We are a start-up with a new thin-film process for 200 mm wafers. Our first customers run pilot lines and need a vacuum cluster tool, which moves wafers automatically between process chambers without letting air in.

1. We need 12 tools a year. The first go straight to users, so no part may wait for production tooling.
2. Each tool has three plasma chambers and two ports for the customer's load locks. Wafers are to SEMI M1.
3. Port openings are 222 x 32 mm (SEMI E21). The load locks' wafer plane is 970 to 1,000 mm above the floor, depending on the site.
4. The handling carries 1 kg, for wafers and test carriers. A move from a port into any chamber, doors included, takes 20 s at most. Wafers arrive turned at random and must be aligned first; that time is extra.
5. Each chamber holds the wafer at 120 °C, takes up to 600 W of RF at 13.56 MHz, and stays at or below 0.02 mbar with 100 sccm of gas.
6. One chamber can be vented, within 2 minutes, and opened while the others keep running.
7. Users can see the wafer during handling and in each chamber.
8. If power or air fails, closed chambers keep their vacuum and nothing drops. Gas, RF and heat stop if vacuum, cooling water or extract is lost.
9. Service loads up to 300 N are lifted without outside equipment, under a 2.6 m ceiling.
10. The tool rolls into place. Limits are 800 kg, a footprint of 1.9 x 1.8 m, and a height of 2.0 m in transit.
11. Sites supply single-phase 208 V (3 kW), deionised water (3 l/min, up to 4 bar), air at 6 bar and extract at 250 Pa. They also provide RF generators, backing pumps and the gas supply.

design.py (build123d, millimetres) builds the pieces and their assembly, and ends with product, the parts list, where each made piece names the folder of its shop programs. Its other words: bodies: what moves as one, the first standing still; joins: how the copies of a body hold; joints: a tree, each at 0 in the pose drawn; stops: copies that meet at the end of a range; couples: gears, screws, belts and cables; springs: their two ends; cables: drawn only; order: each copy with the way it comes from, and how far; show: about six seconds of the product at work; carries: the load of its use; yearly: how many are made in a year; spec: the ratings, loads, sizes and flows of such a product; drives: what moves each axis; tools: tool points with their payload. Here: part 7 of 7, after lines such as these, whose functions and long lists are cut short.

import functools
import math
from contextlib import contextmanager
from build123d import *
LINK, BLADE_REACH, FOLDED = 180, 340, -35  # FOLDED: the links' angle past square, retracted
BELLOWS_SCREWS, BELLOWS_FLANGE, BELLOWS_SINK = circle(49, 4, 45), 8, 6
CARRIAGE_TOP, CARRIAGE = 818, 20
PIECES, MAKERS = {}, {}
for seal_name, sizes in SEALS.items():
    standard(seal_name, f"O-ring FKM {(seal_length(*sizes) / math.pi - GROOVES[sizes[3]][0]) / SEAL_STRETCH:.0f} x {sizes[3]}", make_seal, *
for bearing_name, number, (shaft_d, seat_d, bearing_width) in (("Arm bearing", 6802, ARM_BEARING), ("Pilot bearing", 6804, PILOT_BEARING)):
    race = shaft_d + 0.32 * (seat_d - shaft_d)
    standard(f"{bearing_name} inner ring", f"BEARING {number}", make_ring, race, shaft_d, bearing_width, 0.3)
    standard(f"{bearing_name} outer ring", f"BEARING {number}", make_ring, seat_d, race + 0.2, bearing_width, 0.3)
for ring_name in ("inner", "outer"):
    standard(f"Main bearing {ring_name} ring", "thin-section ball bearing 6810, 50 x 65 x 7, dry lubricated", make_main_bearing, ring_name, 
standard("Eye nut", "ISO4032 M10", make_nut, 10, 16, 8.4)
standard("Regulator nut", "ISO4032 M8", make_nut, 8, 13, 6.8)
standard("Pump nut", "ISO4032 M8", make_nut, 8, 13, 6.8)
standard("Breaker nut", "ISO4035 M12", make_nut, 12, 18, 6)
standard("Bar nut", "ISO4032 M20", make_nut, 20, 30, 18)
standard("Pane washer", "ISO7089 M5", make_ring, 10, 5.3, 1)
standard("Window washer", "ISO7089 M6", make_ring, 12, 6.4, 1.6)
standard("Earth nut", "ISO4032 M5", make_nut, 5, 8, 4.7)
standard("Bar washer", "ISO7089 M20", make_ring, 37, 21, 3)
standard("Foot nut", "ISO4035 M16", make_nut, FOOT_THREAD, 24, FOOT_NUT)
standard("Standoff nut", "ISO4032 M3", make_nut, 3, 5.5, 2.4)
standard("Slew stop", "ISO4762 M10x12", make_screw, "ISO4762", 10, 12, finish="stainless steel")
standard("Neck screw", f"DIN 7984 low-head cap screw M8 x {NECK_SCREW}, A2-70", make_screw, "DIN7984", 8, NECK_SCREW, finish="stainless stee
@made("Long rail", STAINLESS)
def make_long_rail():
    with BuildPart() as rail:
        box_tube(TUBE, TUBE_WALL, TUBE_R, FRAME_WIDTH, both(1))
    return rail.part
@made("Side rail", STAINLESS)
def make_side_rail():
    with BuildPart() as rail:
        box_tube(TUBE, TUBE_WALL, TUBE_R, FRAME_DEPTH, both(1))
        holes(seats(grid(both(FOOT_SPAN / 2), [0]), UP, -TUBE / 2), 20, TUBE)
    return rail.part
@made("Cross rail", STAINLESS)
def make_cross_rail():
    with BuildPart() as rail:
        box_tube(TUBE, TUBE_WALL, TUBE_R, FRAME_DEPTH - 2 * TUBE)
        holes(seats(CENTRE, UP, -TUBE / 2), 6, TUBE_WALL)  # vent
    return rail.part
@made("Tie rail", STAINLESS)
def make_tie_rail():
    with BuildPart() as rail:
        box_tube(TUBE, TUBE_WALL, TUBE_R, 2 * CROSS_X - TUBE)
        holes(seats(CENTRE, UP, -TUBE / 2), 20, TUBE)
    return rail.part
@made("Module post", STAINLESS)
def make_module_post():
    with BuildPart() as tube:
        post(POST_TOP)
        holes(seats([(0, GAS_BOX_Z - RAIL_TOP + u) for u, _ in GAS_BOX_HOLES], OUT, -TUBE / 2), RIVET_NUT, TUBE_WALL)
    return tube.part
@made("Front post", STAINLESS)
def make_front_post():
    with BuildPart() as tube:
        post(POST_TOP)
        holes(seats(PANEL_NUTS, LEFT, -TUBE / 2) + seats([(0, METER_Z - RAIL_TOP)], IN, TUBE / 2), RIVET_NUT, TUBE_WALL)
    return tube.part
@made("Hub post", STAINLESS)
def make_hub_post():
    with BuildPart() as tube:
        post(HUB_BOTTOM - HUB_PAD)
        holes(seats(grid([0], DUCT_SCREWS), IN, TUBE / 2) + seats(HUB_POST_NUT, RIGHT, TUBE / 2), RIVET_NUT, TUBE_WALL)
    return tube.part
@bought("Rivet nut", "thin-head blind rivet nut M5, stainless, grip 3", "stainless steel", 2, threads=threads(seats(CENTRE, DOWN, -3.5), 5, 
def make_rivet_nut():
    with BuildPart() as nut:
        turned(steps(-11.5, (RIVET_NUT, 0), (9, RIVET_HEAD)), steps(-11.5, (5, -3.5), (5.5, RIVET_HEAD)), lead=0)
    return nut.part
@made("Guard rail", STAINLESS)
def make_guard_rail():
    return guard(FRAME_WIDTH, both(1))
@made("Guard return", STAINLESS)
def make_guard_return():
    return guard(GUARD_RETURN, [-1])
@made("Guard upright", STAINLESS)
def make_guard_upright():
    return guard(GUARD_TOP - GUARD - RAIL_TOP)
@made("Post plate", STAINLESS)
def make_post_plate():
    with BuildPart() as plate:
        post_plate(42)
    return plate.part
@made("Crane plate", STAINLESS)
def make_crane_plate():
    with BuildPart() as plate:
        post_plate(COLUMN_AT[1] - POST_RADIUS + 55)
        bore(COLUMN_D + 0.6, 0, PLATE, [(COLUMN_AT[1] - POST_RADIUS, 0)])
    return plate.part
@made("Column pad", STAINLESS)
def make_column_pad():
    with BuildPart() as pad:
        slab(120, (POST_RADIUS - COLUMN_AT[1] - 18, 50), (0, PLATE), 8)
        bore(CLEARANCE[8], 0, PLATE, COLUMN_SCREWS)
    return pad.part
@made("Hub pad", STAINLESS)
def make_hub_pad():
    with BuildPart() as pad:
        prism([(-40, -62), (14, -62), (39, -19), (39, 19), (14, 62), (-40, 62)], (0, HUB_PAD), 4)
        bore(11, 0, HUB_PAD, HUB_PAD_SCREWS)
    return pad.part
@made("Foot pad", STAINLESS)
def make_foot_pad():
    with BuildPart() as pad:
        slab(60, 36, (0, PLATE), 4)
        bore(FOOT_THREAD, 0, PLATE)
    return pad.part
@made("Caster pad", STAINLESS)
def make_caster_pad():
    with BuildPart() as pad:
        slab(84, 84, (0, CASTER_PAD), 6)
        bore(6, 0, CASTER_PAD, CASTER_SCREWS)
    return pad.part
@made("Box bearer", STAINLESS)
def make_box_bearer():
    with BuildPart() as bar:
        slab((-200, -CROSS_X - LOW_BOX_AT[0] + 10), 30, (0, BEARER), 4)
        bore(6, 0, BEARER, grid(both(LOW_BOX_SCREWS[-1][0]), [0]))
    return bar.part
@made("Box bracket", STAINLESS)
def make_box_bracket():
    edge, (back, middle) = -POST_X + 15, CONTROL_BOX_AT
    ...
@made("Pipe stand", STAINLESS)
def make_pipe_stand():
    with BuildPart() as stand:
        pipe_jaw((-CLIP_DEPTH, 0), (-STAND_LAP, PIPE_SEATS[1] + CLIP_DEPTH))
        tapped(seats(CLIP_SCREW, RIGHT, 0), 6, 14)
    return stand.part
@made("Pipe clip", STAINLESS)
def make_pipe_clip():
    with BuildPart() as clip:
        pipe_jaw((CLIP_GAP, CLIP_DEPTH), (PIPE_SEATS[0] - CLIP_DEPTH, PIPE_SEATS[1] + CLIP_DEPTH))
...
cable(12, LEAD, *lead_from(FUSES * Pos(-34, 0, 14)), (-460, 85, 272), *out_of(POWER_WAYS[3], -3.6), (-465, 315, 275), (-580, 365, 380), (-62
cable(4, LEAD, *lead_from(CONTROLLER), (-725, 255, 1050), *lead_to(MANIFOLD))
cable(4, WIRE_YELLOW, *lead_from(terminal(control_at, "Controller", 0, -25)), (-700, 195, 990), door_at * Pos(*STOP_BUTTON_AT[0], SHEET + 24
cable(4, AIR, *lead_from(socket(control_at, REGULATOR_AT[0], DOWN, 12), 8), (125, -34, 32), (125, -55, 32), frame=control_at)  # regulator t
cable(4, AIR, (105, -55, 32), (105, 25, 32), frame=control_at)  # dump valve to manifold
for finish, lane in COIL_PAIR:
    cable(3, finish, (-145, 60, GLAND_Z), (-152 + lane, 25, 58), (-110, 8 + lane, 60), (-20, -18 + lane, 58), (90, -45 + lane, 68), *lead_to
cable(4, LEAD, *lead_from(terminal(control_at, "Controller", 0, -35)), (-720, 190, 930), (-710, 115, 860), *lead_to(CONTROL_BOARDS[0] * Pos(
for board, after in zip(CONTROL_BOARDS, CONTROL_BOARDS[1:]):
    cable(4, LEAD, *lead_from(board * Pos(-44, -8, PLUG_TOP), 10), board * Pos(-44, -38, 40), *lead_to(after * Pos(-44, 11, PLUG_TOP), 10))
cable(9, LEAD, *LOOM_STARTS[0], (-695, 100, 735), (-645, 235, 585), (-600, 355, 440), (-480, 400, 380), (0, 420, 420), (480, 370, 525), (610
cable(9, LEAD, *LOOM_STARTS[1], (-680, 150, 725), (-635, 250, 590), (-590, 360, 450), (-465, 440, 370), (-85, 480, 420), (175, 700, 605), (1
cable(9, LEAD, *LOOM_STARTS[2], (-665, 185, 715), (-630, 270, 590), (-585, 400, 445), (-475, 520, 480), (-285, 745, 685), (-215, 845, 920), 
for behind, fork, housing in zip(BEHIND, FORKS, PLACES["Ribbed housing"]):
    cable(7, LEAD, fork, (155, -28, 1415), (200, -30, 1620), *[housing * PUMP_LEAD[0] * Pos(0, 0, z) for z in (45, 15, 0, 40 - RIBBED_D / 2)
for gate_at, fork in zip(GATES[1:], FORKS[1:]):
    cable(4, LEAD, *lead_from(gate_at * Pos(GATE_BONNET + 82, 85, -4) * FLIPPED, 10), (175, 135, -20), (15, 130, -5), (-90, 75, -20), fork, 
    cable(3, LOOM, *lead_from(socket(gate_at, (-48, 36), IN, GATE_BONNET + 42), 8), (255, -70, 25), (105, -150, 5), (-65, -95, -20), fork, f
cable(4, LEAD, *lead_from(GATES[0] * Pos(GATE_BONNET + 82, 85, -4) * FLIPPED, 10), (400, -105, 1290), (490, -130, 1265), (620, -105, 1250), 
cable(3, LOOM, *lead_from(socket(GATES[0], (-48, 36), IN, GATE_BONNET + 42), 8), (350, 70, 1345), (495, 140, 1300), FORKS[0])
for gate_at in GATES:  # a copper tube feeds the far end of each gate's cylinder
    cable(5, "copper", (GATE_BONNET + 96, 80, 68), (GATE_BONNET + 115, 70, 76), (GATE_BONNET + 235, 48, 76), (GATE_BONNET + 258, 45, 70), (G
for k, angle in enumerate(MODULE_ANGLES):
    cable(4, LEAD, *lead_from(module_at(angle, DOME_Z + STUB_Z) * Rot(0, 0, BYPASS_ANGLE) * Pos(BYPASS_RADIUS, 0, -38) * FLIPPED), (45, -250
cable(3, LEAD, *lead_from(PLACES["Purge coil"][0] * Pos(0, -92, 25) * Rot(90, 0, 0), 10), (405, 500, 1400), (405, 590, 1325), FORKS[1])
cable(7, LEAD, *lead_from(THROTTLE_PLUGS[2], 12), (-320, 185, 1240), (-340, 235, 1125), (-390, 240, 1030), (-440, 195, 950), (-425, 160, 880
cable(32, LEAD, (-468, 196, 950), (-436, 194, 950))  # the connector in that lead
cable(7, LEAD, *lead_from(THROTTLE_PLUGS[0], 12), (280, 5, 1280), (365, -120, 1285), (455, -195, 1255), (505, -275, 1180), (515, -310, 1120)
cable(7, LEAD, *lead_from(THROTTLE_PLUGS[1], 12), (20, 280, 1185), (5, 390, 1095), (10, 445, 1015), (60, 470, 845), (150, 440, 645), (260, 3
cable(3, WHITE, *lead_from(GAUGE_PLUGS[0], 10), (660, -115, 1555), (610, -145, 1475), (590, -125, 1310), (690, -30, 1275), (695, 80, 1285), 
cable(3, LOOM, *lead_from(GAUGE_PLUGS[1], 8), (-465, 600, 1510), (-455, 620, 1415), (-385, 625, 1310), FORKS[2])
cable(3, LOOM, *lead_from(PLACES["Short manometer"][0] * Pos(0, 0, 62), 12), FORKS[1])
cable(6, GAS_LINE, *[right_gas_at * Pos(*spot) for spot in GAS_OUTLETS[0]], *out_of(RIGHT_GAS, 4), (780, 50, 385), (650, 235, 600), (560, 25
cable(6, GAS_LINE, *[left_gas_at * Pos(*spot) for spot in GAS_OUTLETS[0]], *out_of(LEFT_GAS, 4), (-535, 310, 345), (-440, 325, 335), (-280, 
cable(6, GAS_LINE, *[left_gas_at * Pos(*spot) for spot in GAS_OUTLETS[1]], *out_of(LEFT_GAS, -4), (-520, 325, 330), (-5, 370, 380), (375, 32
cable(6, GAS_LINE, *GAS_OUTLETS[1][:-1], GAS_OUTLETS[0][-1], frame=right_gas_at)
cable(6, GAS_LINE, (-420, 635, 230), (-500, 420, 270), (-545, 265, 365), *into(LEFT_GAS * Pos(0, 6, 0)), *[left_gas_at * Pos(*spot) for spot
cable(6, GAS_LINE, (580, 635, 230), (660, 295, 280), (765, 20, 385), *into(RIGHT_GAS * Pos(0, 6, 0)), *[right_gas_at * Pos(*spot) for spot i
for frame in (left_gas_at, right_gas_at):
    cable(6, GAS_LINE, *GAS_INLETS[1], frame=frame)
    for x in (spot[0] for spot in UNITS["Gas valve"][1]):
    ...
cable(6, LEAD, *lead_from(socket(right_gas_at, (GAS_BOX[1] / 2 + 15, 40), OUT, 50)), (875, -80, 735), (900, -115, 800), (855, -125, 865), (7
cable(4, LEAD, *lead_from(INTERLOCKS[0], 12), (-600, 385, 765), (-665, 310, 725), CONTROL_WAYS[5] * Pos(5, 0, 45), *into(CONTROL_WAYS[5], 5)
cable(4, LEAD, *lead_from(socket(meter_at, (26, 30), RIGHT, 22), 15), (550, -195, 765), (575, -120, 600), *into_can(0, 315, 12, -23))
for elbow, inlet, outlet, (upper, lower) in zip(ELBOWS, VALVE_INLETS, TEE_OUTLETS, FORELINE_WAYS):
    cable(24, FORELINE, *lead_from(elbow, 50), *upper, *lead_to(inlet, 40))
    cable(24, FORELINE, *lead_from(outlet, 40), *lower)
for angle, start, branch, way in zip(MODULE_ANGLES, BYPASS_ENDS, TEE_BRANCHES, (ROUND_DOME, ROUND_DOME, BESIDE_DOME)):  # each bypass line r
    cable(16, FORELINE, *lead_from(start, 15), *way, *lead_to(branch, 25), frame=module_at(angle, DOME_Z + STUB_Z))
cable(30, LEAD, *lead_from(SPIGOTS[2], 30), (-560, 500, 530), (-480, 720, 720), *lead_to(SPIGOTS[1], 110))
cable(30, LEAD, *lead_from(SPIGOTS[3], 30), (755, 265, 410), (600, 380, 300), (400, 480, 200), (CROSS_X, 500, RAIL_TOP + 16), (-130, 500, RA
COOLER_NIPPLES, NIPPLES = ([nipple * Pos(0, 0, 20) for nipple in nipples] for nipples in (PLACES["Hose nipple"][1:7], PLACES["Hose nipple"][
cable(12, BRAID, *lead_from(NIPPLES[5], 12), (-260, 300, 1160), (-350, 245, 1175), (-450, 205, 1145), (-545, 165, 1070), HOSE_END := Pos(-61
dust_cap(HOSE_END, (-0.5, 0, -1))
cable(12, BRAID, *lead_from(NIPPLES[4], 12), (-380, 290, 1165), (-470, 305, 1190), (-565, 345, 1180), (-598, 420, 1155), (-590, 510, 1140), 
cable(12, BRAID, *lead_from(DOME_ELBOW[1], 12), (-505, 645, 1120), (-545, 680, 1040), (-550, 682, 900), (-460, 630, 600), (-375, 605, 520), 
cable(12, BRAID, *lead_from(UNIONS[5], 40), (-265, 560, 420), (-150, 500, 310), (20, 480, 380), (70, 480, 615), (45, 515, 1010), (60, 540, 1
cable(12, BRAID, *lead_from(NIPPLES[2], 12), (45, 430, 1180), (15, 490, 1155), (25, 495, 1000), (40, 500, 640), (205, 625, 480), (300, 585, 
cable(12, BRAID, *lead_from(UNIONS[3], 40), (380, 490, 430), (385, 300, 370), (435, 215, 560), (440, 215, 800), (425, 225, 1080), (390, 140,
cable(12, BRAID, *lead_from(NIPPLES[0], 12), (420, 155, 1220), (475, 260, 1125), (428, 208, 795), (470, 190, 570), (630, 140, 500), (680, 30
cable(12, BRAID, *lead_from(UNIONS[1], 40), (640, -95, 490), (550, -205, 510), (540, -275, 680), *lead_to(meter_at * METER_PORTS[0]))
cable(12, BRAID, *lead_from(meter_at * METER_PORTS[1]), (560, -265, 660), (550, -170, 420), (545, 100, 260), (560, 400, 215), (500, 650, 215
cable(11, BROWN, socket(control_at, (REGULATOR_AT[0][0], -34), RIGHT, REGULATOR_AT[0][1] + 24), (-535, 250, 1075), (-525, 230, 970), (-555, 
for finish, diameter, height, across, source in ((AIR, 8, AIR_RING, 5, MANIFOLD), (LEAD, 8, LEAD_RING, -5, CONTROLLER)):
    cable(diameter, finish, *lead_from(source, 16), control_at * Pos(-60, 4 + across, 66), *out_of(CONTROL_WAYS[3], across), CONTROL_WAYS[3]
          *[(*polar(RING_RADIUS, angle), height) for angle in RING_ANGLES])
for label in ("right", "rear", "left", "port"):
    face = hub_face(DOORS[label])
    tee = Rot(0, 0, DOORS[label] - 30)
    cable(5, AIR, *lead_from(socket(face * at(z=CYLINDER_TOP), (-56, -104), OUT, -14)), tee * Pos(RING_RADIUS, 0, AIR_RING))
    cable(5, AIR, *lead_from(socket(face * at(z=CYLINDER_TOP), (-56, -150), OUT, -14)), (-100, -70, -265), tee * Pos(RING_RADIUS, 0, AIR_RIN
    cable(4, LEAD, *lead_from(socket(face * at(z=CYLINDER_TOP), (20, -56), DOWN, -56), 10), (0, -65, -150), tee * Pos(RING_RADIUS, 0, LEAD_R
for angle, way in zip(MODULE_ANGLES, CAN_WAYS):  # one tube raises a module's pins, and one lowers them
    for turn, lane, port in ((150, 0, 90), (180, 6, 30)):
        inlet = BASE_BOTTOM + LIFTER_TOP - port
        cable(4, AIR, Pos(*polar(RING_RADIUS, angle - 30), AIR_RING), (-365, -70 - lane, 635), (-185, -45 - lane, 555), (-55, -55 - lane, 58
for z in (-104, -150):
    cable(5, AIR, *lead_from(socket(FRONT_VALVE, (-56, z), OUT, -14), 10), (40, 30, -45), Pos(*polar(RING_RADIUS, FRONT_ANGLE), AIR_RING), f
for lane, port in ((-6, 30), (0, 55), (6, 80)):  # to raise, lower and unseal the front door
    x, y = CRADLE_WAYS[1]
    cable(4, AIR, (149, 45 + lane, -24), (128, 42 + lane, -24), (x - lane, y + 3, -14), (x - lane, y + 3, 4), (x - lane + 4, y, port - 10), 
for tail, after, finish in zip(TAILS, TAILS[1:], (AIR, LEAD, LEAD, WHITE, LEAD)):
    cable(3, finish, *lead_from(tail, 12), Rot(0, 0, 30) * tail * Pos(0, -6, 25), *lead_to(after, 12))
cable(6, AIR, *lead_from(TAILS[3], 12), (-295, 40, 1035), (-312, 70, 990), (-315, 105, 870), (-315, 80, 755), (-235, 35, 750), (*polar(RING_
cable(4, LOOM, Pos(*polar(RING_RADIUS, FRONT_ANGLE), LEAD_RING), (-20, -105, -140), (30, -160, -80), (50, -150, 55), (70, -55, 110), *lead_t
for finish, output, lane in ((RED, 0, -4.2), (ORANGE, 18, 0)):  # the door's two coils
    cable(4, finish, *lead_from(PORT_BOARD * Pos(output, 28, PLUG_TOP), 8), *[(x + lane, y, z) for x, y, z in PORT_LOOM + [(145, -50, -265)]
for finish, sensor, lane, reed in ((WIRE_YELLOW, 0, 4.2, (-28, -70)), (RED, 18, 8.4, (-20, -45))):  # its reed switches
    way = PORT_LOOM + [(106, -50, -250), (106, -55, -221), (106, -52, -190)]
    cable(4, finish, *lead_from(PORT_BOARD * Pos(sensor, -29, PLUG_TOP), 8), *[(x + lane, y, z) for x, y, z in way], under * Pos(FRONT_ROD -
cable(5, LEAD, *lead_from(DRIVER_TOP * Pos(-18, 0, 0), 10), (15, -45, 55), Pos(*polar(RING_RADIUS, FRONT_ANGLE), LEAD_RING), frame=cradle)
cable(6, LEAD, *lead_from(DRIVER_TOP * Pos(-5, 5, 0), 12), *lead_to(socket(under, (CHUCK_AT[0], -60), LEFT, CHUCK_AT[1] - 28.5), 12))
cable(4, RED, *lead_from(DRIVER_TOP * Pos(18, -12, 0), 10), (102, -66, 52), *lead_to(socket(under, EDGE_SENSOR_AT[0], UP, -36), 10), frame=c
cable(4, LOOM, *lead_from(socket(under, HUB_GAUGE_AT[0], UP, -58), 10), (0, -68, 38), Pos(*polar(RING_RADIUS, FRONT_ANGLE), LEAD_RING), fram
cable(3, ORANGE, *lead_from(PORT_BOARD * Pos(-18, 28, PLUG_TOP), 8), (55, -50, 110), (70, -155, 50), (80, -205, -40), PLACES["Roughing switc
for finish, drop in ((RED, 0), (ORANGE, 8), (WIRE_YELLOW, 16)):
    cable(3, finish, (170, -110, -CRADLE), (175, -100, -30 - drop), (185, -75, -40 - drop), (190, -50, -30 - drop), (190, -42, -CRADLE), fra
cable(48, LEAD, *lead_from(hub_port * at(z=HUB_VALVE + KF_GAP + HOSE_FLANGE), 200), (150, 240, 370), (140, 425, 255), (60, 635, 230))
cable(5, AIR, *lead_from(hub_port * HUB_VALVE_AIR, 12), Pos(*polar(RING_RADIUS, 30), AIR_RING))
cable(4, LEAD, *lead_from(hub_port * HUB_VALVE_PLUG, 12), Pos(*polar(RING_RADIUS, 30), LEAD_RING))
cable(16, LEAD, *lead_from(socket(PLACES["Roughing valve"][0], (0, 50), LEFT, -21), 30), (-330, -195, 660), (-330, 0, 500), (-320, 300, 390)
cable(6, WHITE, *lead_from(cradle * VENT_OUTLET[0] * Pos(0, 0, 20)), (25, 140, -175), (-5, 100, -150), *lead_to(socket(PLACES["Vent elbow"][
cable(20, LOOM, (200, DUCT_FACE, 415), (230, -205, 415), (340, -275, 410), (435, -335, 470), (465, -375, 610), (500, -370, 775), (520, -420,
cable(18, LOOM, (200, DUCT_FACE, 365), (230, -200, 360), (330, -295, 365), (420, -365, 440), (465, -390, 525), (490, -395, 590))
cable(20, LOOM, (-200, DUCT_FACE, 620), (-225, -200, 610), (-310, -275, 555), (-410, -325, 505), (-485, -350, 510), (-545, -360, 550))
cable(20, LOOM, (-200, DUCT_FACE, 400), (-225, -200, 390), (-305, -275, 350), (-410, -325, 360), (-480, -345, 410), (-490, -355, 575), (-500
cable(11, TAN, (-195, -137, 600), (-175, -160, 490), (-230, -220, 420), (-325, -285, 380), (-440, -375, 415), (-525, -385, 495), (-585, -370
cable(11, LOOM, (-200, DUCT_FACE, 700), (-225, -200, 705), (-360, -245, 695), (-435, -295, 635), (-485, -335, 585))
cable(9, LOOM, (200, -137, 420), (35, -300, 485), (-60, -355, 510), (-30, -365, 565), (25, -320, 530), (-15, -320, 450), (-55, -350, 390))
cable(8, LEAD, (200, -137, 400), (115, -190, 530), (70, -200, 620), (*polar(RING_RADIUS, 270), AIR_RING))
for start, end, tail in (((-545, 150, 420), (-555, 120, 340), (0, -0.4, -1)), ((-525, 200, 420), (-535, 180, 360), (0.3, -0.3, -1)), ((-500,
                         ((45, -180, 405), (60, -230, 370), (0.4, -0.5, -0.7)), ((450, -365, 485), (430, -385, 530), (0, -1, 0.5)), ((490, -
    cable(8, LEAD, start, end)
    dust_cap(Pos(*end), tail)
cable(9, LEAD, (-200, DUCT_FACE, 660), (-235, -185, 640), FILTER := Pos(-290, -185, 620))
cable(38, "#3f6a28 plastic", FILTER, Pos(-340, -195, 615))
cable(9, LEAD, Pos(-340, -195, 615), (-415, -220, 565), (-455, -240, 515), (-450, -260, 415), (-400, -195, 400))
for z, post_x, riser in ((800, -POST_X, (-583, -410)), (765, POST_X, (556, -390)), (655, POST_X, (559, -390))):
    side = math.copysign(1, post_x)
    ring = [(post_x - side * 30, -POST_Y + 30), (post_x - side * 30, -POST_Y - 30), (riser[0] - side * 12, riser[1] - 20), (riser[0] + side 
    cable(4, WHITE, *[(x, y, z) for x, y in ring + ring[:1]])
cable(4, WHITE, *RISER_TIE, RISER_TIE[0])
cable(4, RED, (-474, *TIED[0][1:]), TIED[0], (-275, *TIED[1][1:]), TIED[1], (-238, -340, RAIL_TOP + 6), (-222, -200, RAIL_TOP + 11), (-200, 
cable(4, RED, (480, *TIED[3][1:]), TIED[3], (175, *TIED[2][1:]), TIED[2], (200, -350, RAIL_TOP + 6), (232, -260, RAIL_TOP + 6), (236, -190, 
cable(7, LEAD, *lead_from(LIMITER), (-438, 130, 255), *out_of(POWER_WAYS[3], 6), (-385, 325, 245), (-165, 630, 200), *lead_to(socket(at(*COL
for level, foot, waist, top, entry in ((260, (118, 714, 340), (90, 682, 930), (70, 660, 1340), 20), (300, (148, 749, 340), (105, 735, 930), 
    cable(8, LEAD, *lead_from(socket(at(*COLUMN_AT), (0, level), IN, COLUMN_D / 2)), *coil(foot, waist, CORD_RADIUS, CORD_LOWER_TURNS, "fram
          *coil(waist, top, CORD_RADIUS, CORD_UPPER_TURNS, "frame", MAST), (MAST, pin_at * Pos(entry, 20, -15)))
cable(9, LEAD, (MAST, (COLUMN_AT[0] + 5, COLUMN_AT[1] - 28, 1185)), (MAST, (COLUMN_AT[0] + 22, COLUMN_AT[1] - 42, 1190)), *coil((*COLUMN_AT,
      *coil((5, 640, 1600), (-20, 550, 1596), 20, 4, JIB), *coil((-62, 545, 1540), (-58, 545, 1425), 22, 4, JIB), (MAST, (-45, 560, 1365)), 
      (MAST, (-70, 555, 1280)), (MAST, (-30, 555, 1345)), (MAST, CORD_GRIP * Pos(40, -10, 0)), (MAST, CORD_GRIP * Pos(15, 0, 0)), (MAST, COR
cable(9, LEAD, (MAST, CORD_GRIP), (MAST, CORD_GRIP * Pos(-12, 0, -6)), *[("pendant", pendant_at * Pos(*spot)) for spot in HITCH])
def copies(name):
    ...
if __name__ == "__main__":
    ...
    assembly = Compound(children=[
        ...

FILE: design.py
        *copies("Standoff"),  # Standoff
        *copies("Valve board"),  # Valve board
        *copies("Roughing valve"),  # Roughing valve
        *copies("Roughing actuator"),  # Roughing actuator
        *copies("Roughing switch"),  # Roughing switch
        *copies("Lid seal"),  # Lid seal
        *copies("Hub lid"),  # Hub lid
        *copies("Lid clamp"),  # Lid clamp
        *copies("Cover switch"),  # Cover switch
        *copies("Cap screw M4x25"),  # Cap screw M4x25
        *copies("Wafer sensor"),  # Wafer sensor
        *copies("Cap screw M4x30"),  # Cap screw M4x30
        *copies("Module base"),  # Module base
        *copies("Module adapter"),  # Module adapter
        *copies("Cap screw M6x45"),  # Cap screw M6x45
        *copies("Window seal"),  # Window seal
        *copies("Module window"),  # Module window
        *copies("Quartz pane"),  # Quartz pane
        *copies("Pane washer"),  # Pane washer
        *copies("Pedestal seal"),  # Pedestal seal
        *copies("Lift cover"),  # Lift cover
        *copies("Cooler cover"),  # Cooler cover
        *copies("Rod seal"),  # Rod seal
        *copies("Lift cover seal"),  # Lift cover seal
        *copies("Heat break"),  # Heat break
        *copies("Pin lifter"),  # Pin lifter
        *copies("Lifter rod"),  # Lifter rod
        *copies("Pin spider"),  # Pin spider
        *copies("Lift pin"),  # Lift pin
        *copies("Pedestal"),  # Pedestal
        *copies("Cap screw M5x50"),  # Cap screw M5x50
        *copies("RF lug"),  # RF lug
        *copies("Heater"),  # Heater
        *copies("Cap screw M4x10"),  # Cap screw M4x10
        *copies("Upper insulator"),  # Upper insulator
        *copies("Lower insulator"),  # Lower insulator
        *copies("Pedestal clamp"),  # Pedestal clamp
        *copies("Focus ring"),  # Focus ring
        *copies("Can"),  # Can
        *copies("Can floor"),  # Can floor
        *copies("Can grommet"),  # Can grommet
        *copies("Water union"),  # Water union
        *copies("Terminal block"),  # Terminal block
        *copies("Heater control"),  # Heater control
        *copies("RF filter"),  # RF filter
        *copies("Earth lug"),  # Earth lug
        *copies("Button screw M5x10"),  # Button screw M5x10
        *copies("Matching box"),  # Matching box
        *copies("Module shim"),  # Module shim
        *copies("Cap screw M10x45"),  # Cap screw M10x45
        *copies("Chamber seal"),  # Chamber seal
        *copies("Wall ring"),  # Wall ring
        *copies("Channel cover"),  # Channel cover
        *copies("Water block"),  # Water block
        *copies("Water port seal"),  # Water port seal
        *copies("Cap screw M5x30"),  # Cap screw M5x30
        *copies("Cap screw M10x120"),  # Cap screw M10x120
        *copies("Dome"),  # Dome
        *copies("Gas ring"),  # Gas ring
        *copies("Sight seal"),  # Sight seal
        *copies("Sight frame"),  # Sight frame
        *copies("Sight pane"),  # Sight pane
        *copies("Bypass valve"),  # Bypass valve
        *copies("Small centring ring"),  # Small centring ring
        *copies("Bypass hose"),  # Bypass hose
        *copies("Small clamp jaw"),  # Small clamp jaw
        *copies("Small hose flange"),  # Small hose flange
        *copies("Cap screw M8x90"),  # Cap screw M8x90
        *copies("Cone seal"),  # Cone seal
        *copies("Cone"),  # Cone
        *copies("Neck seal"),  # Neck seal
        *copies("Red throttle drive"),  # Red throttle drive
        *copies("Throttle dial"),  # Throttle dial
        *copies("Throttle plug"),  # Throttle plug
        *copies("Throttle ring"),  # Throttle ring
        *copies("Throttle vane"),  # Throttle vane
        *copies("Spool"),  # Spool
        *copies("Claw flange"),  # Claw flange
        *copies("Neck screw"),  # Neck screw
        *copies("Neck centring ring"),  # Neck centring ring
        *copies("Gate valve"),  # Gate valve
        *copies("Gate cylinder"),  # Gate cylinder
        *copies("Gate end cap"),  # Gate end cap
        *copies("Gate solenoid"),  # Gate solenoid
        *copies("Gate switch"),  # Gate switch
        *copies("Gate plate"),  # Gate plate
        *copies("Claw clamp"),  # Claw clamp
        *copies("Pump stud"),  # Pump stud
        *copies("Pump nut"),  # Pump nut
        *copies("Drum neck"),  # Drum neck
        *copies("Drum"),  # Drum
        *copies("Drum flange"),  # Drum flange
        *copies("Pump cap"),  # Pump cap
        *copies("Ribbed housing"),  # Ribbed housing
        *copies("Pump cartridge"),  # Pump cartridge
        *copies("Foreline elbow"),  # Foreline elbow
        *copies("Purge plug"),  # Purge plug
        *copies("Set screw M8x20"),  # Set screw M8x20
        *copies("Cage rod"),  # Cage rod
        *copies("Cage plate"),  # Cage plate
        *copies("Lifting eye"),  # Lifting eye
        *copies("Eye nut"),  # Eye nut
        *copies("Button screw M8x20"),  # Button screw M8x20
        *copies("Blue throttle drive"),  # Blue throttle drive
        *copies("Purge valve"),  # Purge valve
        *copies("Purge coil"),  # Purge coil
        *copies("Gas inlet"),  # Gas inlet
        *copies("Port plug"),  # Port plug
        *copies("Gauge riser"),  # Gauge riser
        *copies("Ring post"),  # Ring post
        *copies("Gauge stem"),  # Gauge stem
        *copies("Manometer"),  # Manometer
        *copies("Stem clamp"),  # Stem clamp
        *copies("Vacuum switch"),  # Vacuum switch
        *copies("Chamber gauge"),  # Chamber gauge
        *copies("Nitrogen valve"),  # Nitrogen valve
        *copies("Foreline valve"),  # Foreline valve
        *copies("Foreline tee"),  # Foreline tee
        *copies("Short manometer"),  # Short manometer
        *copies("Water elbow"),  # Water elbow
        *copies("Duct foot"),  # Duct foot
        *copies("Extract spigot"),  # Extract spigot
        *copies("Gland nut"),  # Gland nut
        *copies("Exhaust duct"),  # Exhaust duct
        *copies("Duct elbow"),  # Duct elbow
        *copies("Crane column"),  # Crane column
        *copies("Crane mast"),  # Crane mast
        *copies("Cap screw M8x30"),  # Cap screw M8x30
        *copies("Slew pin"),  # Slew pin
        *copies("Slew stop"),  # Slew stop
        *copies("Cord bracket"),  # Cord bracket
        *copies("Cap screw M5x12"),  # Cap screw M5x12
        *copies("Cord eye"),  # Cord eye
        *copies("Pendant"),  # Pendant
        *copies("Pendant button"),  # Pendant button
        *copies("Pendant stop"),  # Pendant stop
        *copies("Jib head"),  # Jib head
        *copies("Slew bush"),  # Slew bush
        *copies("Jib bar"),  # Jib bar
        *copies("Set screw M10x16"),  # Set screw M10x16
        *copies("Trolley"),  # Trolley
        *copies("Trolley bushing"),  # Trolley bushing
        *copies("Trolley saddle"),  # Trolley saddle
        *copies("Trolley cheek"),  # Trolley cheek
        *copies("Hook"),  # Hook
        *copies("Trolley drag"),  # Trolley drag
        *copies("Jib end plate"),  # Jib end plate
        *copies("Bar washer"),  # Bar washer
        *copies("Bar nut"),  # Bar nut
        *copies("Slew cap"),  # Slew cap
        *copies("Cap screw M10x25"),  # Cap screw M10x25
        *copies("Slew clamp"),  # Slew clamp
        *copies("Power box"),  # Power box
        *copies("Clinch nut"),  # Clinch nut
        *copies("Cable gland"),  # Cable gland
        *copies("Handle"),  # Handle
        *copies("Button screw M4x8"),  # Button screw M4x8
        *copies("Breaker"),  # Breaker
        *copies("Breaker nut"),  # Breaker nut
        *copies("Mains inlet"),  # Mains inlet
        *copies("Earth nut"),  # Earth nut
        *copies("Fan"),  # Fan
        *copies("Servo drive"),  # Servo drive
        *copies("Motor supply"),  # Motor supply
        *copies("Control supply"),  # Control supply
        *copies("Actuator supply"),  # Actuator supply
        *copies("Fuse block"),  # Fuse block
        *copies("Crane limiter"),  # Crane limiter
        *copies("Safety relay"),  # Safety relay
        *copies("Contactor"),  # Contactor
        *copies("Module contactor"),  # Module contactor
        *copies("Cap screw M6x8"),  # Cap screw M6x8
        *copies("Power box lid"),  # Power box lid
        *copies("Gas box"),  # Gas box
        *copies("Box plug"),  # Box plug
        *copies("Gas interlock"),  # Gas interlock
        *copies("Flow controller"),  # Flow controller
        *copies("Gas valve"),  # Gas valve
        *copies("Gas box lid"),  # Gas box lid
        *copies("Lid gasket"),  # Lid gasket
        *copies("Hung gas box"),  # Hung gas box
        *copies("Box cleat"),  # Box cleat
        *copies("Flow meter"),  # Flow meter
        *copies("Cap screw M5x25"),  # Cap screw M5x25
        *copies("Control box"),  # Control box
        *copies("Controller"),  # Controller
        *copies("Valve manifold"),  # Valve manifold
        *copies("Dump valve"),  # Dump valve
        *copies("Standoff nut"),  # Standoff nut
        *copies("Air regulator"),  # Air regulator
        *copies("Regulator nut"),  # Regulator nut
        *copies("Control box door"),  # Control box door
        *copies("Door latch"),  # Door latch
        *copies("Stop button"),  # Stop button
    ])

product = {
    "name": "Vacuum cluster tool with wafer robot",
    "yearly": 12,
    "pieces": PIECES,
    "bodies": BODIES,
    "joins": JOINS,
    "joints": JOINTS,
    "stops": STOPS,
    "couples": COUPLES,
    "drives": DRIVES,
    "springs": [{"copy": "Bellows-1", "from": [LIFT, [0, 0, CARRIAGE_TOP + BELLOWS_FLANGE]], "to": ["frame", [0, 0, FLANGE_UNDER - BELLOWS_FLANGE]]}],
    "tools": [{"on": "Blade-1", "at": list((HAND_AT * at(BLADE_REACH - 20, 0, BLADE_TOP)).position), "payload_kg": 1}],
    "cables": CABLES,
    "order": ORDER,
    "show": SHOW,
    "carries": [{"on": ["Hook-1"], "newtons": 300}],
    "spec": {"grams": 687000,
             "volts": 208, "watts": 3000, "hot": {f"Heater-{k + 1}": 120 for k in range(len(PLACES["Heater"]))},
             "flows": [{"of": "water", "bar": 4, "bore": 5, **{end: list((nipple * Pos(0, 0, -4)).position) for end, nipple in zip(("in", "out"), nipples)}} for nipples in (NIPPLES, COOLER_NIPPLES)]},
}
